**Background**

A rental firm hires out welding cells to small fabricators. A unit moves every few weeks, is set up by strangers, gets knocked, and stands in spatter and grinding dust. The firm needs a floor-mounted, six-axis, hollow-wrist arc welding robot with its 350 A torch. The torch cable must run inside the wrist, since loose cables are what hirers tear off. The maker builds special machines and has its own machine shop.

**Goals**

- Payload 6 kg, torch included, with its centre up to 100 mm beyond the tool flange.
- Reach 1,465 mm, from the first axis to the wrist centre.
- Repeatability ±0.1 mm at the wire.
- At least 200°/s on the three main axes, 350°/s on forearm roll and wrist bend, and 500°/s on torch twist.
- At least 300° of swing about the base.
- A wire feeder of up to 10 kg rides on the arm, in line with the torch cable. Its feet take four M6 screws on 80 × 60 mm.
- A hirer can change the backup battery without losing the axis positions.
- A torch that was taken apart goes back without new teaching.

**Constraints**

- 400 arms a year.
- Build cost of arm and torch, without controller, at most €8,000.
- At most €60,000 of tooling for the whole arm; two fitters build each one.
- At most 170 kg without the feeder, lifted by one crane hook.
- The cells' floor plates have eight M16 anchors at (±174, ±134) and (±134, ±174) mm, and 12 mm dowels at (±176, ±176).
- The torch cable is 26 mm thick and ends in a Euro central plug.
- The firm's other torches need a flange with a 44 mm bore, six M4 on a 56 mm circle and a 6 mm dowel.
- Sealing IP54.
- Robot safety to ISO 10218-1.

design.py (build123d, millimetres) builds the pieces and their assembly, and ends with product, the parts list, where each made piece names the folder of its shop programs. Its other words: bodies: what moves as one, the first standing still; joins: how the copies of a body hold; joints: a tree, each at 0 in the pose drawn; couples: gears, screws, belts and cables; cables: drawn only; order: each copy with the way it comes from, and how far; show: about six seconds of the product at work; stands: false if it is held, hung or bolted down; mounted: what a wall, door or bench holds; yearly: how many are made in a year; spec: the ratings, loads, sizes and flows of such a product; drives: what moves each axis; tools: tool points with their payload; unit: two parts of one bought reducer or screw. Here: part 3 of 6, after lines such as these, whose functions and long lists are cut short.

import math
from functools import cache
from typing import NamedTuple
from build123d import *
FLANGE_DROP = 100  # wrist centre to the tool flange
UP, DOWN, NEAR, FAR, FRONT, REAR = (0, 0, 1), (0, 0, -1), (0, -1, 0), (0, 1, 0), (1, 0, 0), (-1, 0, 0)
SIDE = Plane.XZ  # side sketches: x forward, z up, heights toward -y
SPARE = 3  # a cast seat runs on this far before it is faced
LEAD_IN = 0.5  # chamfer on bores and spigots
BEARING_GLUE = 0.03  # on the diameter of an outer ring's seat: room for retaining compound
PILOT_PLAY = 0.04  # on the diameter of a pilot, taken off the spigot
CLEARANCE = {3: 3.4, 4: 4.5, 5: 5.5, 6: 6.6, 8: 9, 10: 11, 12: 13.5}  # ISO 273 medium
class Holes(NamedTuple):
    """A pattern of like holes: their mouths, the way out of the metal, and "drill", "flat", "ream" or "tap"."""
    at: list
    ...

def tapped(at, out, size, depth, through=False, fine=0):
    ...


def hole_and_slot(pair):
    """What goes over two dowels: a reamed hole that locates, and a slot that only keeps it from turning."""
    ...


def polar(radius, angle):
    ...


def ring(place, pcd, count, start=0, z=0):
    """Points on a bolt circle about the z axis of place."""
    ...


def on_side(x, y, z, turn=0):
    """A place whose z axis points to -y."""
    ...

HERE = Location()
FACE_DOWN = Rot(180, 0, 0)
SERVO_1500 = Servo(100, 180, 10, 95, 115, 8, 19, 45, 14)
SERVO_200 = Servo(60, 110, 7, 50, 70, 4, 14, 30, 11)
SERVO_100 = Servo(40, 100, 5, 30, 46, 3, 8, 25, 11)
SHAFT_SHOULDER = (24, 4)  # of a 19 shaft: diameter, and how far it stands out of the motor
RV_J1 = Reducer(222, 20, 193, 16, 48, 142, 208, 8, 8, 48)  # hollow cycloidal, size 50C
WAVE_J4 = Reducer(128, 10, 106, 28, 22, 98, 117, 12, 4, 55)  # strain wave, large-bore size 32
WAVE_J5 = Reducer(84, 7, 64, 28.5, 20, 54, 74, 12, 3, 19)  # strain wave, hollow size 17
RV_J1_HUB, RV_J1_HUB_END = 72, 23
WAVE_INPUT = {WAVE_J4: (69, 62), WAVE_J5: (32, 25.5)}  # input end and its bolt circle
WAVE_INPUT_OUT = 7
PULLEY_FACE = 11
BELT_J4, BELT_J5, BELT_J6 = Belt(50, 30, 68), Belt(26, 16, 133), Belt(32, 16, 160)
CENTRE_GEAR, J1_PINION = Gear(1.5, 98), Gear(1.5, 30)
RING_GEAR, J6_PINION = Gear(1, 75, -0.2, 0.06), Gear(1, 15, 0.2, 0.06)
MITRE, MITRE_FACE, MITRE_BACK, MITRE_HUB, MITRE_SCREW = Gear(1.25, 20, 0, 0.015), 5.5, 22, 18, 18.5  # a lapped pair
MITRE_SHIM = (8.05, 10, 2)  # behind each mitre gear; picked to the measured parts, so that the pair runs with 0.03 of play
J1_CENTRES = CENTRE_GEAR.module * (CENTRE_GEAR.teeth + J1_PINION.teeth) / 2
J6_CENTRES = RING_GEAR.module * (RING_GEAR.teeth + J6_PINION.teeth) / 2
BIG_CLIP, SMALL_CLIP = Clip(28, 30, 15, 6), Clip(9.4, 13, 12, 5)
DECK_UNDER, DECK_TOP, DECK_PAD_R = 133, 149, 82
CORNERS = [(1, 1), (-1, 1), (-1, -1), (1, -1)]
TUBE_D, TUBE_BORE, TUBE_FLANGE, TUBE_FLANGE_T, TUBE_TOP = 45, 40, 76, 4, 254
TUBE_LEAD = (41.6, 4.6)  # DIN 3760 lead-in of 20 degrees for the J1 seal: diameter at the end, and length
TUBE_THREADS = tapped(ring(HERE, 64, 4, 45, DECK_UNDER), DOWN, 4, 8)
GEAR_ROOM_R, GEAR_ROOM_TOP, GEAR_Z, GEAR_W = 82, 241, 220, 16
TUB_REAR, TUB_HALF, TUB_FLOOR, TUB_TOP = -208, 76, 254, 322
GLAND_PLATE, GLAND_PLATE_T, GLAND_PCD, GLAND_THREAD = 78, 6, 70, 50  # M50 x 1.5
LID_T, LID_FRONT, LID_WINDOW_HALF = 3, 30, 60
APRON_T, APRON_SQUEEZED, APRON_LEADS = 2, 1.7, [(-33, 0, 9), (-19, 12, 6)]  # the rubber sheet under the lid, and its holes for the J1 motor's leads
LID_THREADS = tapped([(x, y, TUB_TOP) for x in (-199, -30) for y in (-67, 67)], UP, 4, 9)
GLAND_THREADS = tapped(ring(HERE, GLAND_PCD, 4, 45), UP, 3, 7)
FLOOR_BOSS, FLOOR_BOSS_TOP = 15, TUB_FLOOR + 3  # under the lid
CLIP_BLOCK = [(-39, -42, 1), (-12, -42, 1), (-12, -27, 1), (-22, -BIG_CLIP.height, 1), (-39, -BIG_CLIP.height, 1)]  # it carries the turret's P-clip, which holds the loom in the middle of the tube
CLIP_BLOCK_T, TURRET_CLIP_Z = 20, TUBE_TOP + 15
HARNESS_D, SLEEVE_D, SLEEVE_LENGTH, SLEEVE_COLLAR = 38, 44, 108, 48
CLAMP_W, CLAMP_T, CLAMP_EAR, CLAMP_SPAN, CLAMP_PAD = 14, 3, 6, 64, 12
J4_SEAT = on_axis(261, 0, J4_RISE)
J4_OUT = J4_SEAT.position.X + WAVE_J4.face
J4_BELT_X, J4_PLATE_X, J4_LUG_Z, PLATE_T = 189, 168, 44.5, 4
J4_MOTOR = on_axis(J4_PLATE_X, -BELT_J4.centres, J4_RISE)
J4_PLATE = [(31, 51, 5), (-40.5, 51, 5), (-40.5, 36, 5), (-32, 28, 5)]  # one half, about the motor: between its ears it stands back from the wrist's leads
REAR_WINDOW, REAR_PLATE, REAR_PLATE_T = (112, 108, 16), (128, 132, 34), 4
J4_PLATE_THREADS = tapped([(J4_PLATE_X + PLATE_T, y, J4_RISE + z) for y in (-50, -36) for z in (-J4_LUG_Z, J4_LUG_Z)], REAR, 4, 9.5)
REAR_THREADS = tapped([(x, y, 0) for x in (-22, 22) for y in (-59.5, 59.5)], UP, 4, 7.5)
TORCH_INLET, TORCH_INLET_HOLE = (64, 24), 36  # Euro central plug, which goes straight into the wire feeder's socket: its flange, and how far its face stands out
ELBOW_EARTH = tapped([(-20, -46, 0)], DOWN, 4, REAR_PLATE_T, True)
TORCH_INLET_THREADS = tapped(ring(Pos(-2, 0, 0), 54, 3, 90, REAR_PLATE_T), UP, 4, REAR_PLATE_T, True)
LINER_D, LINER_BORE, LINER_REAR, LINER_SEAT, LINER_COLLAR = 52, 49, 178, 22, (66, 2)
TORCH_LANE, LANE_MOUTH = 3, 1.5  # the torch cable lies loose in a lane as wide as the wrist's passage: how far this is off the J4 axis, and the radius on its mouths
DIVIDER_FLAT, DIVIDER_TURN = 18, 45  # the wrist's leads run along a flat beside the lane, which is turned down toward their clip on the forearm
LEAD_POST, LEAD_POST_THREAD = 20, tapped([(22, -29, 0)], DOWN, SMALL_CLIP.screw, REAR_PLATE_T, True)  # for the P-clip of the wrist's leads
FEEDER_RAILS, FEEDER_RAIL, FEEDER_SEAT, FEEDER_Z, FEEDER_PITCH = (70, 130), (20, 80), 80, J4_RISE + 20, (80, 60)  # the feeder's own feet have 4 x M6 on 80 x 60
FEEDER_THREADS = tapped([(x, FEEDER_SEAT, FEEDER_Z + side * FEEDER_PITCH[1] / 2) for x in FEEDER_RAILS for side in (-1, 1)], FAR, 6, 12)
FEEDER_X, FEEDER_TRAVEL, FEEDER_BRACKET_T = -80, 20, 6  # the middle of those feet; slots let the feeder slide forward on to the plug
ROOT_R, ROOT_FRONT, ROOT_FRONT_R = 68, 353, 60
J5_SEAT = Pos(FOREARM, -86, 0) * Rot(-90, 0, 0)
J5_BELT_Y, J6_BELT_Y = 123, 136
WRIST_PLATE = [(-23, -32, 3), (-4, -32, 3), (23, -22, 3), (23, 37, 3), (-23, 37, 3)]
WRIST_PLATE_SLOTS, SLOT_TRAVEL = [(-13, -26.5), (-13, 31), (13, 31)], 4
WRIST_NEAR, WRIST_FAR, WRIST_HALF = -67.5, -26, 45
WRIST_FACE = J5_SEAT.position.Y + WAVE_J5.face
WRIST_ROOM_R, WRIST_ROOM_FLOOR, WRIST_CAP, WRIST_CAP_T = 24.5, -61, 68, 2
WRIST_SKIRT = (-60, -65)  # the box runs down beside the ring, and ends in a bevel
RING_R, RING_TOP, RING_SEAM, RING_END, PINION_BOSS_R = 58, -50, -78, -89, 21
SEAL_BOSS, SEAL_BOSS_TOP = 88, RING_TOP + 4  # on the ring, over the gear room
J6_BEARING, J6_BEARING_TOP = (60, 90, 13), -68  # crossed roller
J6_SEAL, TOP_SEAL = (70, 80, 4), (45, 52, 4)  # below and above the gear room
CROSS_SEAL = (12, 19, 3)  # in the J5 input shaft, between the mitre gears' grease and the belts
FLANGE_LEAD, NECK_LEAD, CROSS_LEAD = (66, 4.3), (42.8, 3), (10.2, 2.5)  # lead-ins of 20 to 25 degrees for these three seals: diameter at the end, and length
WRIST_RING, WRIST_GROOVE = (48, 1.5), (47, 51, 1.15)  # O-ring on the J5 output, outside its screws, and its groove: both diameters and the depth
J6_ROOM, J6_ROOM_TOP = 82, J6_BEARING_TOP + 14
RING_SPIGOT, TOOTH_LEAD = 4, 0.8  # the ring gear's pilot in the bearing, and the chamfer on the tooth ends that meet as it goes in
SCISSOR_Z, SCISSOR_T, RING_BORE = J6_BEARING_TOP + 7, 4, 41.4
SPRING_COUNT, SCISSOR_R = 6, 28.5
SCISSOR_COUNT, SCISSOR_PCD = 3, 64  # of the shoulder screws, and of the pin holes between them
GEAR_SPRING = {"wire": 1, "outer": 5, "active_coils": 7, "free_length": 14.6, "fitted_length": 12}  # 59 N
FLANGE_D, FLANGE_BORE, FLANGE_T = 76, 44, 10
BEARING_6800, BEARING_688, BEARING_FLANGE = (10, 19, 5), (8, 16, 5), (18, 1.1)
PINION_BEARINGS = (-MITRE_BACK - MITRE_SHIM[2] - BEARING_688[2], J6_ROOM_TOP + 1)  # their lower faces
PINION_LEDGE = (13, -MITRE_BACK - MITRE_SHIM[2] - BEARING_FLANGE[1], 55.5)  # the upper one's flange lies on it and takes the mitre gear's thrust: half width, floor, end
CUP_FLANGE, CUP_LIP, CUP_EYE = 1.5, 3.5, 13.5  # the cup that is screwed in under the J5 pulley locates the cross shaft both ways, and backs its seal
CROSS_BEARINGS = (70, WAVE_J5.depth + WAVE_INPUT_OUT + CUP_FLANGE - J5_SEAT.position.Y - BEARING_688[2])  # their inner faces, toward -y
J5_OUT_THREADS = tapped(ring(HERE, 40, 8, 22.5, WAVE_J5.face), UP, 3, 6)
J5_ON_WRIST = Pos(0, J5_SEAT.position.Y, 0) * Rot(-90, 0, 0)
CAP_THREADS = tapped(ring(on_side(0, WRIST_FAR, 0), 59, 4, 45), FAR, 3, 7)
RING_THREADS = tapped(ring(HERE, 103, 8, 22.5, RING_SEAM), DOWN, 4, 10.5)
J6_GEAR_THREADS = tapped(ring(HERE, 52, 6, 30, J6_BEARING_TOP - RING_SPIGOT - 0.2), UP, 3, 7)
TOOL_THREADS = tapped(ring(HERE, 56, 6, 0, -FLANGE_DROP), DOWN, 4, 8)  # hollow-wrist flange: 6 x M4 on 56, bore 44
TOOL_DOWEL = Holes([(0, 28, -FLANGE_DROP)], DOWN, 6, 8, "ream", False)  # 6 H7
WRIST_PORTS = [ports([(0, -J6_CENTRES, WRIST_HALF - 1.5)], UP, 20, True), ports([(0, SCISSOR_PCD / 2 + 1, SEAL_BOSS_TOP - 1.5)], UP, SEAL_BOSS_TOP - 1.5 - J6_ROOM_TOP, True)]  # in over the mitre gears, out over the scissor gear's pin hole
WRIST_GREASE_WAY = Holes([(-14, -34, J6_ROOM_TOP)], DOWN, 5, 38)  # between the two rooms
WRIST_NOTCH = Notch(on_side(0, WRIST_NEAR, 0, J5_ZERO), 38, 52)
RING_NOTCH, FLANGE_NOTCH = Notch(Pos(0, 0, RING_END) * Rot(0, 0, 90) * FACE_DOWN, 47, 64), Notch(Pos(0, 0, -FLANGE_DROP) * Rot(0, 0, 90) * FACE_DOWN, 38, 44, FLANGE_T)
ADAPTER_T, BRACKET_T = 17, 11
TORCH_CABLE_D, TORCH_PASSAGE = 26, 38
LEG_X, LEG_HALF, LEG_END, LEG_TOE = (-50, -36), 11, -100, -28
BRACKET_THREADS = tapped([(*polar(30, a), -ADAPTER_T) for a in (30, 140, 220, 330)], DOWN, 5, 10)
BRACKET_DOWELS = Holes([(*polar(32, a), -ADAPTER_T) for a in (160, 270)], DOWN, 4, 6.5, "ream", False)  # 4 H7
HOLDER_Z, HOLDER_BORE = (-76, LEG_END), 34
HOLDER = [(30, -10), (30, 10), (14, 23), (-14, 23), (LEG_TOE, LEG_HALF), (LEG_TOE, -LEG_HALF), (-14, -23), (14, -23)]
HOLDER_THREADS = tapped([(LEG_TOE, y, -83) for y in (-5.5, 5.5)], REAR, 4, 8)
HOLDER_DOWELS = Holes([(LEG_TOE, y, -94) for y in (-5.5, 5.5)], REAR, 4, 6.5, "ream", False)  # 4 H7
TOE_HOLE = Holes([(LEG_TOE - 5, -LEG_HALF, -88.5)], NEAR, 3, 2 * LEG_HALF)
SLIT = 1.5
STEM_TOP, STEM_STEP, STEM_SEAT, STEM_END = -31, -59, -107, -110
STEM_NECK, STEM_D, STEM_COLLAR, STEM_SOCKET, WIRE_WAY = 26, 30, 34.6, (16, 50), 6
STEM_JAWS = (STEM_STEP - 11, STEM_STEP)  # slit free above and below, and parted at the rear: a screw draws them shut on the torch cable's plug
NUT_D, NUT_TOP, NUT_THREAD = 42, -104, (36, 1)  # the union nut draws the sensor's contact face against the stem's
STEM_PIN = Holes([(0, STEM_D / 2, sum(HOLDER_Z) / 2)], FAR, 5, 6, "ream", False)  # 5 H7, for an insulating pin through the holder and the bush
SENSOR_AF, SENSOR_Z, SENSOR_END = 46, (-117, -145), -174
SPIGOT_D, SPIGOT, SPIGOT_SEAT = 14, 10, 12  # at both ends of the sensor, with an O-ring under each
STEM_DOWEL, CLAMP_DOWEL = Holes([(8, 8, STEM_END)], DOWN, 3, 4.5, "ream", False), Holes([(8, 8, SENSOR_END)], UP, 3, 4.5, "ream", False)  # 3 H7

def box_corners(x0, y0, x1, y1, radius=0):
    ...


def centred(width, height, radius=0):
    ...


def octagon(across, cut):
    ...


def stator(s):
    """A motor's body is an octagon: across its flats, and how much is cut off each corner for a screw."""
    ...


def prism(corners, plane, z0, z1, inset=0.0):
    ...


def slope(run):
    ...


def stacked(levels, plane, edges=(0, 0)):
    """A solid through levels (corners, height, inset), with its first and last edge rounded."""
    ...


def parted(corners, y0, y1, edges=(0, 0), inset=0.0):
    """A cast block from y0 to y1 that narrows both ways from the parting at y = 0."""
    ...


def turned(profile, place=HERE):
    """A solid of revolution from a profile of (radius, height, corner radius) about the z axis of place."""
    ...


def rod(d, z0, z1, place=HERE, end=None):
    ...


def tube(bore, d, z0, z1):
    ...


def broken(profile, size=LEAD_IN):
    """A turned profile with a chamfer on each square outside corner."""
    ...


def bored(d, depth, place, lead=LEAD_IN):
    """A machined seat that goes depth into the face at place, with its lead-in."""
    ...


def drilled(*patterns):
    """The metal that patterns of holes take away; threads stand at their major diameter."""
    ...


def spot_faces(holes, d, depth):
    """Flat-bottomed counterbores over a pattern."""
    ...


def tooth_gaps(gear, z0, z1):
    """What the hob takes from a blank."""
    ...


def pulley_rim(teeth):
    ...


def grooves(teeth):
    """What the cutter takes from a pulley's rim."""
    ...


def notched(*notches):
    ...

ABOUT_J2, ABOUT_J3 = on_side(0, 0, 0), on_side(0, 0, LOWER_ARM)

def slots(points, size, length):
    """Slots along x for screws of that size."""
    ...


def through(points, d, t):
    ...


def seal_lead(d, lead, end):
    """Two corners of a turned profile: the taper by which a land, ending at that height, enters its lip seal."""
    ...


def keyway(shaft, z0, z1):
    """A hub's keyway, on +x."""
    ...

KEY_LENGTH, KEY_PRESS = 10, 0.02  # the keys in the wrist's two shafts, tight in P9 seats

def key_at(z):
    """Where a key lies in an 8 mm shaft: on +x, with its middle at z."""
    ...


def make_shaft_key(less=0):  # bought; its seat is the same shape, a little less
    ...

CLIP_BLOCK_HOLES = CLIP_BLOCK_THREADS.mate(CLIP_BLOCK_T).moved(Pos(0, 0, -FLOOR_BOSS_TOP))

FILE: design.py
TURRET_CLIP_THREAD = tapped([(-BIG_CLIP.leg, -BIG_CLIP.height, TURRET_CLIP_Z - FLOOR_BOSS_TOP)], FAR, BIG_CLIP.screw, 9.5)


def make_clip_block():
    with BuildPart() as block:
        add(prism(CLIP_BLOCK, Plane.XY, 0, CLIP_BLOCK_T))
        add(drilled(CLIP_BLOCK_HOLES, TURRET_CLIP_THREAD), mode=Mode.SUBTRACT)
    return block.part


TUBE_LAND, TUBE_LENGTH = TUBE_D - PILOT_PLAY, TUBE_TOP - DECK_UNDER
CABLE_TUBE = broken([(TUBE_BORE / 2, -TUBE_FLANGE_T), (TUBE_FLANGE / 2, -TUBE_FLANGE_T), (TUBE_FLANGE / 2, 0), (TUBE_LAND / 2, 0), *seal_lead(TUBE_LAND, TUBE_LEAD, TUBE_LENGTH), (TUBE_BORE / 2, TUBE_LENGTH)], 0.8)
TUBE_HOLES = TUBE_THREADS.mate(TUBE_FLANGE_T).moved(Pos(0, 0, -DECK_UNDER))


def make_cable_tube():
    with BuildPart() as piece:
        add(turned(CABLE_TUBE))
        add(drilled(TUBE_HOLES), mode=Mode.SUBTRACT)
    return piece.part


HUB_THREADS = tapped(ring(HERE, 60, 6, 0, -RV_J1_HUB_END), DOWN, 5, 11)
GEAR_WEB = 10
CENTRE_GEAR_BLANK = broken([(RV_J1.bore / 2, 2), (RV_J1_HUB / 2, 2), (RV_J1_HUB / 2, 0), (CENTRE_GEAR.tip, 0), (CENTRE_GEAR.tip, GEAR_W), (64, GEAR_W), (60, GEAR_WEB), (RV_J1.bore / 2, GEAR_WEB)], 0.3)
CENTRE_GEAR_HOLES = through(HUB_THREADS.at, CLEARANCE[5], GEAR_WEB)


def make_centre_gear():
    with BuildPart() as gear:
        add(turned(CENTRE_GEAR_BLANK))
        add(tooth_gaps(CENTRE_GEAR, -1, GEAR_W + 1), mode=Mode.SUBTRACT)
        add(drilled(CENTRE_GEAR_HOLES), mode=Mode.SUBTRACT)
    return gear.part


PINION_W, PINION_RECESS = 19, 4
PINION_LENGTH = PINION_RECESS + SERVO_1500.reach - SHAFT_SHOULDER[1]
J1_PINION_BLANK = broken([(SERVO_1500.shaft / 2 + 0.005, PINION_RECESS), (13, PINION_RECESS), (13, 0), (J1_PINION.tip, 0), (J1_PINION.tip, PINION_W), (17, PINION_W), (17, PINION_LENGTH), (SERVO_1500.shaft / 2 + 0.005, PINION_LENGTH)], 0.3)


def make_j1_pinion():
    with BuildPart() as pinion:
        add(turned(J1_PINION_BLANK))
        add(tooth_gaps(J1_PINION, -1, PINION_W), mode=Mode.SUBTRACT)
        add(keyway(SERVO_1500.shaft, 0, PINION_LENGTH), mode=Mode.SUBTRACT)
    return pinion.part


LID = box_corners(TUB_REAR, -TUB_HALF + 2, LID_FRONT, TUB_HALF - 2, 5)
STATOR = octagon(*stator(SERVO_1500))
LID_WINDOW = [(x - J1_CENTRES, y, 3) for x, y in ((57, -20), (84, -20), (84, 20), (57, 20), (26, 51), (-26, 51), (-51, 26), (-51, -26), (-26, -51), (26, -51))]  # it passes over the motor and its plugs
LID_HOLES = through(LID_THREADS.at, CLEARANCE[4], LID_T)


def make_turret_lid():
    with BuildPart() as lid:
        add(prism(LID, Plane.XY, 0, LID_T))
        add(prism(LID_WINDOW, Plane.XY, 0, LID_T), mode=Mode.SUBTRACT)
        add(drilled(LID_HOLES), mode=Mode.SUBTRACT)
    return lid.part


def make_lid_apron():  # seals the lid, and closes its window round the motor and its leads
    with BuildPart() as apron:
        add(prism(LID, Plane.XY, 0, APRON_T))
        add(prism([(x - J1_CENTRES, y) for x, y in STATOR], Plane.XY, 0, APRON_T), mode=Mode.SUBTRACT)
        add([rod(d, 0, APRON_T, Pos(x, y, 0)) for x, y, d in APRON_LEADS], mode=Mode.SUBTRACT)
        add(drilled(through(LID_THREADS.at, CLEARANCE[4], APRON_T)), mode=Mode.SUBTRACT)
    return apron.part


GLAND_DISC = broken(tube(GLAND_THREAD, GLAND_PLATE, 0, GLAND_PLATE_T))
GLAND_HOLES = GLAND_THREADS.mate(GLAND_PLATE_T)


def make_gland_plate():
    with BuildPart() as plate:
        add(turned(GLAND_DISC))
        add(drilled(GLAND_HOLES), mode=Mode.SUBTRACT)
    return plate.part


CLAMP_FOOT = 0.6 - SLEEVE_D / 2  # the sleeve lies on a flat, which keeps it from turning
CLAMP_HOLES = Holes([(x, CLAMP_FOOT + CLAMP_EAR, CLAMP_W / 2) for x in (-CLAMP_SPAN / 2, CLAMP_SPAN / 2)], FAR, CLEARANCE[5], CLAMP_EAR)


def clamp_outline(root=2.5):
    """A saddle over the sleeve, with an ear on each side."""
    inner, outer, end = SLEEVE_D / 2, SLEEVE_D / 2 + CLAMP_T, CLAMP_SPAN / 2 + 6
    with BuildSketch() as saddle:
        with BuildLine():
            for side in (-1, 1):
                Polyline([(side * x, y) for x, y in ((inner, 0), (inner, CLAMP_FOOT), (end, CLAMP_FOOT), (end, CLAMP_FOOT + CLAMP_EAR), (outer, CLAMP_FOOT + CLAMP_EAR), (outer, 0))])
            for radius in (inner, outer):
                CenterArc((0, 0), radius, 0, 180)
        make_face()
        fillet([v for v in saddle.vertices() if abs(v.X) < end and CLAMP_FOOT < v.Y < -1], root)
    return saddle.sketch


def make_harness_clamp():
    with BuildPart() as clamp:
        extrude(clamp_outline(), amount=CLAMP_W, dir=UP)
        add(drilled(CLAMP_HOLES), mode=Mode.SUBTRACT)
    return clamp.part


SLEEVE_BORE, SLEEVE_WAIST = HARNESS_D - 1, CLAMP_W / 2 + 0.4  # the clamp draws two halves shut, and they squeeze the harness
SLEEVE_COLLARS = [(SLEEVE_D + 2, -12, -SLEEVE_WAIST), (SLEEVE_COLLAR, SLEEVE_WAIST, 14)]  # they hold it in the clamp: diameter, from and to
SLEEVE_GROOVES, SLEEVE_GROOVE = (-44, -34, 31, 41), (3, 42)  # where they start; width and root diameter
SLEEVE_RECESS = SLEEVE_BORE + 3  # inside, under the collars: it keeps the wall even
SLEEVE_FLANK = 15  # degrees, on every step, so that it leaves the mould
SLEEVE_GATE = Pos((SLEEVE_BORE + SLEEVE_D) / 4, 0, SLEEVE_LENGTH / 2)  # a land in one end face, where the gate is cut off


def band(bore, d, z0, z1, way=1):
    """A ring whose flanks lean in toward its outside (1) or its inside (-1)."""
    run = (d - bore) / 2 * math.tan(math.radians(SLEEVE_FLANK))
    inner, outer = (0, run)[::way]
    return turned([(bore / 2, z0 + inner), (d / 2, z0 + outer), (d / 2, z1 - outer), (bore / 2, z1 - inner)])


def make_harness_sleeve():
    """One half."""
    width, root = SLEEVE_GROOVE
    with BuildPart() as sleeve:
        add(band(SLEEVE_BORE, SLEEVE_D, -SLEEVE_LENGTH / 2, SLEEVE_LENGTH / 2))
        add([band(SLEEVE_D, d, z0, z1) for d, z0, z1 in SLEEVE_COLLARS])
        add([band(root, SLEEVE_D, z, z + width, -1) for z in SLEEVE_GROOVES], mode=Mode.SUBTRACT)
        add([band(SLEEVE_BORE, SLEEVE_RECESS, z0 + 0.5, z1 - 0.5) for _, z0, z1 in SLEEVE_COLLARS], mode=Mode.SUBTRACT)
        rings = [(round(2 * e.radius), e) for e in sleeve.edges().filter_by(GeomType.CIRCLE)]
        fillet([e for d, e in rings if d in (root, SLEEVE_RECESS) or d == SLEEVE_D and abs(e.arc_center.Z) < SLEEVE_GROOVES[2] - 1], 0.5)
        add(rod(3, -2, 0, SLEEVE_GATE))
        add(prism(box_corners(-SLEEVE_D, -SLEEVE_D, SLEEVE_D, 0), Plane.XY, -SLEEVE_LENGTH, SLEEVE_LENGTH), mode=Mode.SUBTRACT)
        add(prism(box_corners(-SLEEVE_D, -CLAMP_FOOT, SLEEVE_D, SLEEVE_D), Plane.XY, -CLAMP_W / 2, CLAMP_W / 2), mode=Mode.SUBTRACT)
    return sleeve.part


HARNESS_LEADS = (7, 6, 4, 5, 4, 4, 5, 4, 4, 3.5)  # one in the middle and nine round it
HARNESS_LANES = [(0, 0), *(polar(11.5, 360 * k / (len(HARNESS_LEADS) - 1)) for k in range(len(HARNESS_LEADS) - 1))]
INSERT_D, INSERT_LENGTH, INSERT_SEAT = SLEEVE_BORE + 2, 20, 2  # each gland and each pair of sleeve halves squeezes one by 2, which shuts its holes on the leads


def make_harness_insert():
    with BuildPart() as insert:
        with BuildSketch():
            Circle(INSERT_D / 2)
            for lane, d in zip(HARNESS_LANES, HARNESS_LEADS):
                with Locations(lane):
                    Circle(d / 2, mode=Mode.SUBTRACT)
        extrude(amount=INSERT_LENGTH)
    return insert.part


REAR_HOLES = through(REAR_THREADS.at, CLEARANCE[4], REAR_PLATE_T)


def make_rear_plate():
    with BuildPart() as plate:
        with BuildSketch():
            RectangleRounded(*REAR_PLATE)
            with Locations((-2, 0)):
                Circle(TORCH_INLET_HOLE / 2, mode=Mode.SUBTRACT)
        extrude(amount=REAR_PLATE_T)
        add(drilled(REAR_HOLES, TORCH_INLET_THREADS, LEAD_POST_THREAD, ELBOW_EARTH), mode=Mode.SUBTRACT)
    return plate.part


FEEDER_BRACKET_AT = on_side(0, FEEDER_SEAT + FEEDER_BRACKET_T, FEEDER_Z)
FEEDER_SLOTS = [(FEEDER_X - FEEDER_TRAVEL / 2 + a * FEEDER_PITCH[0] / 2, b * FEEDER_PITCH[1] / 2) for a, b in CORNERS]


def make_feeder_bracket():
    (width, length), rear = FEEDER_RAIL, FEEDER_X - FEEDER_PITCH[0] / 2 - FEEDER_TRAVEL
    with BuildPart() as bracket:
        add(prism(box_corners(rear - width / 2, -length / 2, FEEDER_RAILS[1] + width / 2, length / 2, 6), Plane.XY, 0, FEEDER_BRACKET_T))
        add([*slots(FEEDER_SLOTS, FEEDER_THREADS.d, FEEDER_TRAVEL), *drilled(FEEDER_THREADS.mate(FEEDER_BRACKET_T).moved(FEEDER_BRACKET_AT.inverse()))], mode=Mode.SUBTRACT)
    return bracket.part


def motor_threads(servo):
    return tapped(ring(HERE, servo.pcd, 4, 45), DOWN, servo.screw, PLATE_T, True)


J4_PLATE_SLOTS = [(p.X, p.Y) for p in J4_PLATE_THREADS.moved(J4_MOTOR.inverse()).at]


def make_j4_motor_plate():
    with BuildPart() as plate:
        add(prism([*J4_PLATE, *((x, -y, r) for x, y, r in J4_PLATE[::-1])], Plane.XY, 0, PLATE_T))
        add([rod(SERVO_200.pilot + 0.2, 0, PLATE_T), *slots(J4_PLATE_SLOTS, 4, SLOT_TRAVEL), *drilled(motor_threads(SERVO_200))], mode=Mode.SUBTRACT)
    return plate.part


def make_wrist_motor_plate():
    with BuildPart() as plate:
        add(prism(WRIST_PLATE, Plane.XY, 0, PLATE_T))
        add([rod(SERVO_100.pilot + 0.2, 0, PLATE_T), *slots(WRIST_PLATE_SLOTS, 4, SLOT_TRAVEL), *drilled(motor_threads(SERVO_100))], mode=Mode.SUBTRACT)
    return plate.part


def input_threads(unit):
    return tapped(ring(HERE, WAVE_INPUT[unit][1], 6, 0, -unit.depth - WAVE_INPUT_OUT), DOWN, 3, 7)


HALF_FACE = PULLEY_FACE / 2
J4_PULLEY_SEAT = J4_SEAT.position.X - WAVE_J4.depth - WAVE_INPUT_OUT - J4_BELT_X
J5_PULLEY_SEAT = J5_BELT_Y + J5_SEAT.position.Y - WAVE_J5.depth - WAVE_INPUT_OUT - CUP_FLANGE
J4_PULLEY_WEB, J5_PULLEY_WEB = 6, 2.5


def pulley_blank(unit, teeth, seat, web, hub, end, bore):
    """A pulley that sits on a strain wave unit's input end: belt on z = 0, the unit above it."""
    pilot, rim, well = WAVE_INPUT[unit][0] / 2 + PILOT_PLAY / 4, pulley_rim(teeth), WAVE_INPUT[unit][1] / 2 + 3.3
    neck = [(rim, HALF_FACE, 0), (hub / 2, HALF_FACE), (hub / 2, end)] if end > HALF_FACE else [(rim, end, 0)]
    return broken([(well, -HALF_FACE), (rim, -HALF_FACE, 0), *neck, (pilot, end), (pilot, seat), (bore / 2, seat), (bore / 2, seat - web), (well, seat - web)], 0.3)


J4_PULLEY = pulley_blank(WAVE_J4, BELT_J4.driven, J4_PULLEY_SEAT, J4_PULLEY_WEB, 73, J4_PULLEY_SEAT + 3, WAVE_J4.bore)
J5_PULLEY = pulley_blank(WAVE_J5, BELT_J5.driven, J5_PULLEY_SEAT, J5_PULLEY_WEB, 0, HALF_FACE, CUP_EYE)
J4_PULLEY_HOLES = Holes(ring(HERE, WAVE_INPUT[WAVE_J4][1], 6, 0, J4_PULLEY_SEAT), UP, CLEARANCE[3], J4_PULLEY_WEB)
J5_PULLEY_HOLES = Holes(ring(HERE, WAVE_INPUT[WAVE_J5][1], 6, 0, J5_PULLEY_SEAT), UP, CLEARANCE[3], J5_PULLEY_WEB)


def make_j4_pulley():
    with BuildPart() as pulley:
        add(turned(J4_PULLEY))
        add([grooves(BELT_J4.driven), *drilled(J4_PULLEY_HOLES)], mode=Mode.SUBTRACT)
    return pulley.part


def make_j5_pulley():
    with BuildPart() as pulley:
        add(turned(J5_PULLEY))
        add([grooves(BELT_J5.driven), *drilled(J5_PULLEY_HOLES)], mode=Mode.SUBTRACT)
    return pulley.part


LINER_FACES = (J4_OUT - LINER_REAR + 0.1, J4_OUT - LINER_REAR + LINER_COLLAR[1], J4_OUT - LINER_REAR + LINER_SEAT - 0.5)  # both faces of the collar, and the end
LINER = broken([(LINER_BORE / 2, 0), (LINER_D / 2 - 0.1, 0), (LINER_D / 2 - 0.1, LINER_FACES[0]), (LINER_COLLAR[0] / 2, LINER_FACES[0]), (LINER_COLLAR[0] / 2, LINER_FACES[1]),
                (LINER_D / 2 + 0.05, LINER_FACES[1]), (LINER_D / 2 + 0.05, LINER_FACES[2]), (LINER_BORE / 2, LINER_FACES[2])], 0.4)


def make_j4_liner():  # keeps the cables off the spinning bore
    with BuildPart() as liner:
        add(turned(LINER))
    return liner.part


DIVIDER_LENGTH = ROOT_FRONT - LINER_REAR
DIVIDER = broken([(0, 0), (LINER_BORE / 2 + 0.03, 0), (LINER_BORE / 2 + 0.03, LINER_FACES[2] - 2), (LINER_BORE / 2 - 0.2, LINER_FACES[2]), (LINER_BORE / 2 - 0.2, DIVIDER_LENGTH), (0, DIVIDER_LENGTH)], 0.3)
DIVIDER_WAY = Holes([(-TORCH_LANE, 0, DIVIDER_LENGTH)], UP, TORCH_PASSAGE, DIVIDER_LENGTH, "flat")


def make_cable_divider():  # keeps the wrist's leads off the torch cable all through J4
    with BuildPart() as divider:
        add(turned(DIVIDER))
        add(drilled(DIVIDER_WAY), mode=Mode.SUBTRACT)
        fillet(divider.edges().filter_by(GeomType.CIRCLE).group_by(SortBy.RADIUS)[0], LANE_MOUTH)
        add(prism(box_corners(DIVIDER_FLAT, -LINER_BORE, LINER_BORE, LINER_BORE), Plane.XY, 0, DIVIDER_LENGTH), mode=Mode.SUBTRACT)
    return divider.part


CUP_FLOOR, CUP_BORE = BEARING_688[2] - CUP_FLANGE, BEARING_688[1] + 0.01
BEARING_CUP = broken([(CUP_BORE / 2, -CUP_FLANGE), (WAVE_INPUT[WAVE_J5][0] / 2 - 0.1, -CUP_FLANGE), (WAVE_INPUT[WAVE_J5][0] / 2 - 0.1, 0), (WAVE_J5.bore / 2, 0), (WAVE_J5.bore / 2, CUP_FLOOR + CUP_LIP), (CUP_EYE / 2, CUP_FLOOR + CUP_LIP),
                      (CUP_EYE / 2, CUP_FLOOR), (CUP_BORE / 2, CUP_FLOOR)], 0.3)
CUP_HOLES = Holes(ring(HERE, WAVE_INPUT[WAVE_J5][1], 6), UP, CLEARANCE[3], CUP_FLANGE)


def make_bearing_cup():  # the J5 pulley shuts the bearing in
    with BuildPart() as cup:
        add(turned(BEARING_CUP))
        add(drilled(CUP_HOLES), mode=Mode.SUBTRACT)
    return cup.part


SEAT_FIT, SLIDE_FIT = 0.004, -0.005  # on the radius: k5 under a bearing, h6 under a hub
CROSS_START, CROSS_HUB, CROSS_PULLEY, CROSS_END = J6_CENTRES + 9.5, J6_CENTRES + MITRE_BACK + MITRE_SHIM[2], J6_BELT_Y - HALF_FACE - 1, J6_BELT_Y + 6
CROSS_SEAT_END, CROSS_SEAL_SEAT = CROSS_BEARINGS[1] + BEARING_688[2], CROSS_BEARINGS[1] - CUP_LIP
CROSS_SHAFT = broken([(0, CROSS_START), (4 + SLIDE_FIT, CROSS_START), (4 + SLIDE_FIT, CROSS_HUB), (5 + SEAT_FIT, CROSS_HUB), (5 + SEAT_FIT, CROSS_BEARINGS[0] + 5), (CROSS_SEAL[0] / 2, CROSS_BEARINGS[0] + 5),
                      *seal_lead(CROSS_SEAL[0], CROSS_LEAD, CROSS_BEARINGS[1]), (4 + SEAT_FIT, CROSS_BEARINGS[1]), (4 + SEAT_FIT, CROSS_SEAT_END), (4 + SLIDE_FIT, CROSS_SEAT_END + 2), (4 + SLIDE_FIT, CROSS_END), (0, CROSS_END)], 0.3)
PULLEY_SPACER = broken(tube(*MITRE_SHIM[:2], CROSS_SEAT_END, CROSS_PULLEY), 0.15)
MITRE_KEY = MITRE_BACK - 1 - KEY_LENGTH / 2
CROSS_KEYS, PINION_KEY = [key_at(J6_CENTRES + MITRE_KEY), key_at(J6_BELT_Y)], key_at(-MITRE_KEY)


def make_cross_shaft():  # carries the J6 drive through the J5 axis
    seat = make_shaft_key(KEY_PRESS)
    with BuildPart() as shaft:
        add(turned(CROSS_SHAFT))
        add([seat.moved(place) for place in CROSS_KEYS], mode=Mode.SUBTRACT)
    return shaft.part


J6_TEETH = (J6_BEARING_TOP + 0.5, SCISSOR_Z + SCISSOR_T + 0.5)
PINION_STEP, PINION_END = PINION_BEARINGS[0] - 1, -9.5
PINION_SHAFT = broken([(0, J6_TEETH[0]), (J6_PINION.tip - TOOTH_LEAD, J6_TEETH[0]), (J6_PINION.tip, J6_TEETH[0] + TOOTH_LEAD), (J6_PINION.tip, J6_TEETH[1]), (6, J6_TEETH[1]), (6, PINION_BEARINGS[1]), (5 + SEAT_FIT, PINION_BEARINGS[1]), (5 + SEAT_FIT, PINION_STEP),
                       (4 + SEAT_FIT, PINION_STEP), (4 + SEAT_FIT, -MITRE_BACK - 2), (4 + SLIDE_FIT, -MITRE_BACK - 1), (4 + SLIDE_FIT, PINION_END), (0, PINION_END)], 0.3)
PINION_KEYWAY = [PINION_KEY, key_at(KEY_LENGTH / 2 - MITRE_KEY)]  # it runs out at the end, for the key goes in last


def make_pinion_shaft():
    seat = make_shaft_key(KEY_PRESS)
    with BuildPart() as shaft:
        add(turned(PINION_SHAFT))
        add(tooth_gaps(J6_PINION, J6_TEETH[0] - 1, J6_TEETH[1]), mode=Mode.SUBTRACT)
        for place in PINION_KEYWAY:
            add(seat.moved(place), mode=Mode.SUBTRACT)
    return shaft.part


RING_GEAR_FOOT, RING_GEAR_WEB, RING_NECK_TOP = J6_BEARING_TOP - RING_SPIGOT, SCISSOR_Z - 3.2, SEAL_BOSS_TOP - 0.5
RING_GEAR_BLANK = broken([(RING_BORE / 2, RING_GEAR_FOOT), (J6_BEARING[0] / 2 - PILOT_PLAY / 2, RING_GEAR_FOOT), (J6_BEARING[0] / 2 - PILOT_PLAY / 2, J6_BEARING_TOP), (34.5, J6_BEARING_TOP), (34.5, J6_BEARING_TOP + 1), (RING_GEAR.tip, J6_BEARING_TOP + 1),
                          (RING_GEAR.tip, SCISSOR_Z), (TOP_SEAL[0] / 2, SCISSOR_Z), *seal_lead(TOP_SEAL[0], NECK_LEAD, RING_NECK_TOP), (RING_BORE / 2, RING_NECK_TOP)], 0.3)
RING_GEAR_HOLES = Holes(ring(HERE, 52, 6, 0, RING_GEAR_WEB), UP, CLEARANCE[3], RING_GEAR_WEB - RING_GEAR_FOOT)
RING_GEAR_POCKETS = spot_faces(RING_GEAR_HOLES, 6, SCISSOR_Z - RING_GEAR_WEB)
SCISSOR_THREADS = tapped(ring(HERE, SCISSOR_PCD, SCISSOR_COUNT, 60, SCISSOR_Z), UP, 3, SCISSOR_Z - J6_BEARING_TOP, True)
SCISSOR_HOLES = Holes([p + Vector(0, 0, SCISSOR_T) for p in SCISSOR_THREADS.at], UP, 4.5, SCISSOR_T)  # they let it give, and keep it wound up when it is out of mesh
# 3 H7 in both halves: a pin spanner in two of them winds the gear up, and a fitter's pin in the third holds the teeth in line until they are in mesh
RING_GEAR_PINS = Holes(ring(HERE, SCISSOR_PCD, SCISSOR_COUNT, 0, SCISSOR_Z), UP, 3, SCISSOR_Z - J6_BEARING_TOP, "ream")
SCISSOR_PINS = RING_GEAR_PINS._replace(out=DOWN, depth=SCISSOR_T)
SPRING_SEATS = [Rot(0, 0, 30 + 360 * k / SPRING_COUNT) * Pos(SCISSOR_R, 0, SCISSOR_Z) for k in range(SPRING_COUNT)]
POCKET_W, POCKET_CUTTER = GEAR_SPRING["outer"] + 0.2, 2
SCISSOR_BORE, SCISSOR_TOP = TOP_SEAL[0] + 0.06, SCISSOR_Z + SCISSOR_T - 0.05
SCISSOR_BLANK = broken([(SCISSOR_BORE / 2, SCISSOR_Z), (RING_GEAR.tip, SCISSOR_Z), (RING_GEAR.tip, SCISSOR_TOP - TOOTH_LEAD), (RING_GEAR.tip - TOOTH_LEAD, SCISSOR_TOP), (SCISSOR_BORE / 2, SCISSOR_TOP)], 0.3)


def spring_pocket(way):
    """Half a spring lies in each half of the gear, in a pocket of its free length: the pocket's corners, and those of the cross cut that squares the end that it bears on."""
    end, half, r = way * GEAR_SPRING["fitted_length"] / 2, POCKET_W / 2, POCKET_CUTTER / 2
    return box_corners(-half, end, half, end - way * GEAR_SPRING["free_length"], r), box_corners(-half - r, end, half + r, end - way * (POCKET_CUTTER + 0.2), r)


def make_ring_gear():
    with BuildPart() as gear:
        add(turned(RING_GEAR_BLANK))
        add(tooth_gaps(RING_GEAR, J6_BEARING_TOP + 1, SCISSOR_Z), mode=Mode.SUBTRACT)
        for corners in spring_pocket(-1):
            add([prism(corners, Plane(seat), -POCKET_W / 2, 0) for seat in SPRING_SEATS], mode=Mode.SUBTRACT)
        add(drilled(RING_GEAR_POCKETS), mode=Mode.SUBTRACT)
        add(drilled(RING_GEAR_HOLES, SCISSOR_THREADS, RING_GEAR_PINS), mode=Mode.SUBTRACT)
    return gear.part


def make_scissor_gear():  # the ring gear's loose half
    with BuildPart() as gear:
        add(turned(SCISSOR_BLANK))
        add(tooth_gaps(RING_GEAR, SCISSOR_Z - 1, SCISSOR_Z + SCISSOR_T), mode=Mode.SUBTRACT)
        for corners in spring_pocket(1):
            add([prism(corners, Plane(seat), 0, POCKET_W / 2) for seat in SPRING_SEATS], mode=Mode.SUBTRACT)
        add(drilled(SCISSOR_HOLES, SCISSOR_PINS), mode=Mode.SUBTRACT)
    return gear.part


def make_gear_spring():
    outer, wire = GEAR_SPRING["outer"], GEAR_SPRING["wire"]
    with BuildPart() as spring:
        add(turned(tube(outer - 2 * wire, outer, 0, GEAR_SPRING["fitted_length"])))
    return spring.part


FLANGE_TOP = J6_GEAR_THREADS.at[0].Z
FLANGE_LINER_R, FLANGE_COLLAR = FLANGE_BORE / 2 - 0.05, (23, FLANGE_TOP - 2, FLANGE_TOP + 0.1)  # the collar is shut in between flange and gear: radius, from and to
FLANGE_LINER = broken([(TORCH_PASSAGE / 2, J6_BEARING_TOP - 18), (FLANGE_LINER_R, J6_BEARING_TOP - 18), (FLANGE_LINER_R, FLANGE_COLLAR[1]), FLANGE_COLLAR[:2], FLANGE_COLLAR[::2], (RING_BORE / 2 - 0.05, FLANGE_COLLAR[2]),
                       (RING_BORE / 2 - 0.05, SEAL_BOSS_TOP), (TORCH_PASSAGE / 2 + 0.6, SEAL_BOSS_TOP), (TORCH_PASSAGE / 2, SEAL_BOSS_TOP - 4)], 0.2)


def make_flange_liner():  # keeps the torch cable off the ring gear
    with BuildPart() as liner:
        add(turned(FLANGE_LINER))
    return liner.part


WRIST_BOX = [(-WRIST_HALF - 1, RING_TOP), (WRIST_HALF + 1, RING_TOP), (WRIST_HALF - 1, WRIST_HALF, WRIST_HALF - 2), (1 - WRIST_HALF, WRIST_HALF, WRIST_HALF - 2)]
PINION_AT = Pos(0, -J6_CENTRES, 0)
TOP_SEAL_SEAT, SMALL_LEAD = J6_ROOM_TOP + TOP_SEAL[2] + 1, 0.4  # the lead-in of the pinion's seats and of the J5 pilot
J6_BORES = [(J6_BEARING[1], J6_BEARING_TOP), (J6_ROOM, J6_ROOM_TOP), (TOP_SEAL[1], TOP_SEAL_SEAT), (TOP_SEAL[0] + 1, SEAL_BOSS_TOP + 1)]  # diameter and floor, from below
PINION_BORES = [(21, J6_ROOM_TOP), (BEARING_6800[1] + BEARING_GLUE, PINION_BEARINGS[1] + 5), (BEARING_688[1] + BEARING_GLUE, -20)]

WRIST_LEADS = [(J6_BEARING[1], Pos(0, 0, RING_SEAM) * FACE_DOWN, LEAD_IN), (TOP_SEAL[1], Pos(0, 0, J6_ROOM_TOP) * FACE_DOWN, LEAD_IN), (PINION_BORES[1][0], PINION_AT * Pos(0, 0, J6_ROOM_TOP) * FACE_DOWN, SMALL_LEAD)]  # bore, mouth, chamfer
LEDGE_LEAD = (PINION_BORES[2][0], PINION_AT * Pos(0, 0, PINION_LEDGE[1]), SMALL_LEAD)  # the flanged bearing comes from above
WRIST_FACE_AT = on_side(0, WRIST_FACE, 0)
WRIST_PORT_FACES = [spot_faces(port, 14, 2) for port in WRIST_PORTS]
LEDGE_CUTTER = 8
WRIST_HOLES, WRIST_EYE = J5_OUT_THREADS.mate(WRIST_ROOM_FLOOR - WRIST_FACE).moved(J5_ON_WRIST), 22


@cache
def wrist_blank(stock=0):
    lean, top = slope(WRIST_HALF - RING_TOP), WRIST_HALF + 1
    with BuildPart() as blank:
        add(rod(2 * RING_R, RING_TOP, RING_SEAM - stock, HERE, 2 * (RING_R - slope(RING_TOP - RING_SEAM + stock))))
        add(rod(2 * PINION_BOSS_R, RING_TOP, RING_SEAM - stock, PINION_AT, 2 * (PINION_BOSS_R - slope(RING_TOP - RING_SEAM + stock))))
        side = [(WRIST_NEAR - 1.2 * stock, RING_TOP), (WRIST_FAR + 2 + lean, RING_TOP), (WRIST_FAR + 2, top), (WRIST_NEAR - 1.2 * stock + lean * bool(stock), top)]
        add(prism(WRIST_BOX, SIDE, 0, 80) & prism(side, Plane.YZ, -60, 60))
        (knee, foot), plan = WRIST_SKIRT, box_corners(WRIST_BOX[0][0], WRIST_NEAR - 1.2 * SPARE, WRIST_BOX[1][0], side[1][0])
        add(stacked([(plan, RING_TOP, 0), (plan, knee, slope(RING_TOP - knee)), (plan, foot, knee - foot + 2)], Plane.XY))  # skirt
        add(rod(SEAL_BOSS + 2, RING_TOP, SEAL_BOSS_TOP, HERE, SEAL_BOSS))
    return blank.part


def make_wrist_body():
    with BuildPart() as wrist:
        add(wrist_blank())
        add(rod(WRIST_CAP + 2, 0, -WRIST_FAR, ABOUT_J2), mode=Mode.SUBTRACT)  # seat of the cap
        add(rod(2 * WRIST_ROOM_R, -WRIST_FAR, -WRIST_ROOM_FLOOR, ABOUT_J2), mode=Mode.SUBTRACT)  # mitre gear room
        add(prism(centred(200, 200), SIDE, -WRIST_NEAR, 80), mode=Mode.SUBTRACT)  # the reducer's side is faced
        add([rod(WRIST_EYE, 0, 80, ABOUT_J2), bored(WAVE_J5.output, WRIST_FACE - WRIST_NEAR, on_side(0, WRIST_NEAR, 0), SMALL_LEAD)], mode=Mode.SUBTRACT)
        add(turned(tube(*WRIST_GROOVE[:2], -WRIST_GROOVE[2], 0), WRIST_FACE_AT), mode=Mode.SUBTRACT)
        for place, bores in ((HERE, J6_BORES), (PINION_AT, PINION_BORES)):
            for d, floor in bores:
                add(rod(d, RING_SEAM, floor, place), mode=Mode.SUBTRACT)
        add([bored(d, 2 * lead, mouth, lead) for d, mouth, lead in (*WRIST_LEADS, LEDGE_LEAD)], mode=Mode.SUBTRACT)
        half, floor, end = PINION_LEDGE
        add(prism(box_corners(-half, floor, half, floor + LEDGE_CUTTER, LEDGE_CUTTER / 2 - 0.02), SIDE, -WRIST_FAR, end), mode=Mode.SUBTRACT)
        add([*drilled(*WRIST_PORT_FACES), *notched(WRIST_NOTCH)], mode=Mode.SUBTRACT)
        add(drilled(WRIST_HOLES, CAP_THREADS, RING_THREADS, *WRIST_PORTS, WRIST_GREASE_WAY), mode=Mode.SUBTRACT)
    return wrist.part


CAP_AT = Pos(0, WRIST_FAR, 0) * Rot(-90, 0, 0)
CAP_HOLES = through(CAP_THREADS.moved(CAP_AT.inverse()).at, CLEARANCE[3], WRIST_CAP_T)


def make_wrist_cap():
    with BuildPart() as cap:
        with BuildSketch():
            Circle(WRIST_CAP / 2)
        extrude(amount=WRIST_CAP_T)
        add(drilled(CAP_HOLES), mode=Mode.SUBTRACT)
    return cap.part


J6_BEARING_UNDER = J6_BEARING_TOP - J6_BEARING[2]
RING_GAP = 0.2  # at the seam, so that the screws clamp the bearing's outer ring
END_RING = broken([(J6_SEAL[1] / 2, RING_END), (RING_R - 1.5, RING_END), (RING_R, RING_END + 1.5), (RING_R, RING_SEAM - RING_GAP), (J6_BEARING[1] / 2, RING_SEAM - RING_GAP), (J6_BEARING[1] / 2, J6_BEARING_UNDER), (J6_SEAL[1] / 2, J6_BEARING_UNDER)])
END_RING_HOLES = RING_THREADS.mate(RING_SEAM - RING_END)


def make_end_ring():
    with BuildPart() as piece:
        add(turned(END_RING))
        add([*drilled(END_RING_HOLES), *notched(RING_NOTCH)], mode=Mode.SUBTRACT)
    return piece.part


TOOL_FLANGE = broken([(FLANGE_BORE / 2, -FLANGE_DROP), (FLANGE_D / 2, -FLANGE_DROP), (FLANGE_D / 2, FLANGE_T - FLANGE_DROP), (J6_SEAL[0] / 2, FLANGE_T - FLANGE_DROP), *seal_lead(J6_SEAL[0], FLANGE_LEAD, J6_BEARING_UNDER),
                      (J6_BEARING[0] / 2, J6_BEARING_UNDER), (J6_BEARING[0] / 2, FLANGE_TOP), (FLANGE_COLLAR[0] + 0.1, FLANGE_TOP, 0), (FLANGE_COLLAR[0] + 0.1, FLANGE_COLLAR[1]), (FLANGE_BORE / 2, FLANGE_COLLAR[1], 0)])


def make_tool_flange():
    with BuildPart() as flange:
        add(turned(TOOL_FLANGE))
        add([*drilled(TOOL_THREADS, TOOL_DOWEL, J6_GEAR_THREADS), *notched(FLANGE_NOTCH)], mode=Mode.SUBTRACT)
    return flange.part


ADAPTER_GRIP = 10
ADAPTER = broken([(TORCH_PASSAGE / 2, -ADAPTER_T), (FLANGE_D / 2, -ADAPTER_T), (FLANGE_D / 2, 0), ((FLANGE_BORE - PILOT_PLAY) / 2, 0), ((FLANGE_BORE - PILOT_PLAY) / 2, 3), (TORCH_PASSAGE / 2, 3)])
ADAPTER_HOLES = TOOL_THREADS.mate(ADAPTER_GRIP).moved(Pos(0, 0, FLANGE_DROP))
ADAPTER_POCKETS = spot_faces(ADAPTER_HOLES, 8, ADAPTER_T - ADAPTER_GRIP)
ADAPTER_DOWEL = TOOL_DOWEL.moved(Pos(0, 0, FLANGE_DROP))._replace(out=UP)


def make_torch_adapter():
    with BuildPart() as adapter:
        add(turned(ADAPTER))
        add(drilled(ADAPTER_POCKETS), mode=Mode.SUBTRACT)
        add(drilled(ADAPTER_HOLES, ADAPTER_DOWEL, BRACKET_THREADS, BRACKET_DOWELS), mode=Mode.SUBTRACT)
    return adapter.part


BRACKET_UNDER, BRACKET_GRIP, LEG_GRIP = -ADAPTER_T - BRACKET_T, BRACKET_T - 1, 18.5
BRACKET_HOLES, LEG_HOLES = BRACKET_THREADS.mate(BRACKET_GRIP), HOLDER_THREADS.mate(LEG_GRIP)
LEG_DOWELS = HOLDER_DOWELS._replace(out=FRONT)
RING_DOWEL, RING_SLOT = hole_and_slot(BRACKET_DOWELS._replace(out=UP))
BRACKET_SPOTS, LEG_POCKETS = spot_faces(BRACKET_HOLES, 10, 2), spot_faces(LEG_HOLES, 8, LEG_TOE - LEG_X[0] - LEG_GRIP + 1)


@cache
def bracket_blank(stock=0):
    r, top, toe = FLANGE_D / 2, stock - ADAPTER_T, LEG_TOE + stock
    leg = [(LEG_X[0] + 6 + stock, top), (LEG_X[0], -ADAPTER_T - 6, 2), (LEG_X[0], LEG_END + 11, 2), (LEG_X[0] + 16, LEG_END, 2), (toe, LEG_END), (toe, HOLDER_Z[0]), (LEG_X[1], HOLDER_Z[0], 5), (LEG_X[1], BRACKET_UNDER, 5), (LEG_TOE, BRACKET_UNDER), (LEG_TOE, top)]
    with BuildPart() as blank:
        add(rod(FLANGE_D, BRACKET_UNDER - 1, top + 1) & parted(box_corners(-r - 2, BRACKET_UNDER - 0.3, r + 2, top + 0.9), -r - 1, r + 1))
        add(parted(leg, -LEG_HALF, LEG_HALF, inset=-0.25))
    return blank.part


def make_torch_bracket():
    with BuildPart() as bracket:
        add(bracket_blank())
        add([prism(centred(120, 120), Plane.XY, -ADAPTER_T, 0), prism(box_corners(LEG_TOE, LEG_END - 5, 0, HOLDER_Z[0] + 5), SIDE, -20, 20)], mode=Mode.SUBTRACT)  # faces for the adapter and the holder
        add(rod(TORCH_PASSAGE, BRACKET_UNDER - 1, -ADAPTER_T), mode=Mode.SUBTRACT)
        add(drilled(BRACKET_SPOTS, LEG_POCKETS), mode=Mode.SUBTRACT)
        add(drilled(BRACKET_HOLES, LEG_HOLES, LEG_DOWELS, RING_DOWEL, TOE_HOLE), mode=Mode.SUBTRACT)
        with BuildSketch(Plane(RING_SLOT.place)):
            SlotOverall(RING_SLOT.length, RING_SLOT.width)
        extrude(amount=-RING_SLOT.depth, mode=Mode.SUBTRACT)
    return bracket.part


HOLDER_PINCH = tapped([(23.5, SLIT / 2, sum(HOLDER_Z) / 2)], NEAR, 5, 17, True)
HOLDER_HOLES = HOLDER_PINCH.mate(8.75)
HOLDER_POCKET = spot_faces(HOLDER_HOLES, 10, 15)
HOLDER_PIN = STEM_PIN._replace(at=[(0, HOLDER[2][1], STEM_PIN.at[0][2])], depth=HOLDER[2][1] - HOLDER_BORE / 2 + 0.5, through=True)

HOLDER_DOWEL, HOLDER_SLOT = hole_and_slot(HOLDER_DOWELS)


def make_torch_holder():
    with BuildPart() as holder:
        add(prism(HOLDER, Plane.XY, *HOLDER_Z))
        add(bored(HOLDER_BORE, HOLDER_Z[0] - HOLDER_Z[1], Pos(0, 0, HOLDER_Z[0])), mode=Mode.SUBTRACT)
        add(prism(box_corners(0, -SLIT / 2, 40, SLIT / 2), Plane.XY, *HOLDER_Z), mode=Mode.SUBTRACT)
        add(drilled(HOLDER_POCKET), mode=Mode.SUBTRACT)
        add(drilled(HOLDER_HOLES, HOLDER_PINCH, HOLDER_THREADS, HOLDER_DOWEL, HOLDER_PIN), mode=Mode.SUBTRACT)
        with BuildSketch(Plane(HOLDER_SLOT.place)):
            SlotOverall(HOLDER_SLOT.length, HOLDER_SLOT.width)
        extrude(amount=-HOLDER_SLOT.depth, mode=Mode.SUBTRACT)
    return holder.part


SOCKET_LEAD = (0.7, 2)  # for the plug's O-ring: on the radius, and deep
STEM = broken([(SPIGOT_D / 2, STEM_END), (STEM_COLLAR / 2, STEM_END), (STEM_COLLAR / 2, STEM_SEAT), (STEM_D / 2, STEM_SEAT), (STEM_D / 2, STEM_STEP), (STEM_NECK / 2, STEM_STEP), (STEM_NECK / 2, STEM_TOP), (STEM_SOCKET[0] / 2 + SOCKET_LEAD[0], STEM_TOP, 0),
               (STEM_SOCKET[0] / 2, STEM_TOP - SOCKET_LEAD[1]), (STEM_SOCKET[0] / 2, STEM_TOP - STEM_SOCKET[1]), (WIRE_WAY / 2, STEM_TOP - STEM_SOCKET[1], 0), (WIRE_WAY / 2, STEM_END + SPIGOT_SEAT, 0), (SPIGOT_D / 2, STEM_END + SPIGOT_SEAT)], 0.3)
STEM_SLITS = (STEM_JAWS[0] - SLIT, STEM_JAWS[1])  # their undersides; each goes in as far as the axis
STEM_PARTING, STEM_GRIP = 2, 5.5  # the gap between the jaws, and from the screw's head to the far jaw
STEM_LOCK = tapped([(-11.2, STEM_PARTING / 2, sum(STEM_JAWS) / 2)], NEAR, 4, 11.5, True)
STEM_LOCK_HOLE = STEM_LOCK.mate(STEM_GRIP)._replace(kind="flat")
STEM_LOCK_POCKET = spot_faces(STEM_LOCK_HOLE, 7.5, 10)


def make_torch_stem():
    with BuildPart() as stem:
        add(turned(STEM))
        add([prism(box_corners(-STEM_D, -STEM_D, 0, STEM_D), Plane.XY, z, z + SLIT) for z in STEM_SLITS], mode=Mode.SUBTRACT)
        add(prism(box_corners(-STEM_D, -STEM_PARTING / 2, 0, STEM_PARTING / 2), Plane.XY, *STEM_JAWS), mode=Mode.SUBTRACT)
        add(drilled(STEM_LOCK_POCKET), mode=Mode.SUBTRACT)
        add(drilled(STEM_LOCK_HOLE, STEM_LOCK, STEM_PIN, STEM_DOWEL), mode=Mode.SUBTRACT)
    return stem.part


NUT_END, NUT_CORE = SENSOR_Z[0] + 0.3, (NUT_THREAD[0] - NUT_THREAD[1]) / 2  # it stops short of the sensor's body
NUT_TAPPED = STEM_SEAT - 1.5 * NUT_THREAD[1]
SENSOR_NUT = broken([(NUT_CORE, NUT_END), (NUT_D / 2, NUT_END), (NUT_D / 2, NUT_TOP), (STEM_D / 2 + 0.1, NUT_TOP), (STEM_D / 2 + 0.1, STEM_SEAT), (NUT_CORE, STEM_SEAT)], 0.3)
NUT_HOLES = [Holes([Vector(out) * NUT_D / 2 + Vector(0, 0, STEM_SEAT - 1)], out, 4, 2, "flat", False) for out in (FAR, REAR)]  # for a DIN 1810 B pin spanner


def make_sensor_nut():
    with BuildPart() as nut:
        add(turned(SENSOR_NUT))
        add([rod(NUT_THREAD[0], NUT_END, NUT_TAPPED), *drilled(*NUT_HOLES)], mode=Mode.SUBTRACT)
    return nut.part


PIN_LENGTH = HOLDER_PIN.at[0][1] - STEM_D / 2 + STEM_PIN.depth - 1
TORCH_PIN = broken([(0, -PIN_LENGTH), (STEM_PIN.d / 2 + 0.02, -PIN_LENGTH), (STEM_PIN.d / 2 + 0.02, 0), (4.5, 0), (4.5, 4), (0, 4)])


def make_torch_pin():
    with BuildPart() as pin:
        add(turned(TORCH_PIN))
    return pin.part


STEM_SLEEVE = broken([(STEM_NECK / 2 + 0.04, STEM_STEP), (15.8, STEM_STEP), (15.8, -52), (16.8, -51), (16.8, -49), (15.8, -48), (15.8, STEM_TOP), (STEM_NECK / 2 + 0.04, STEM_TOP)], 0.4)
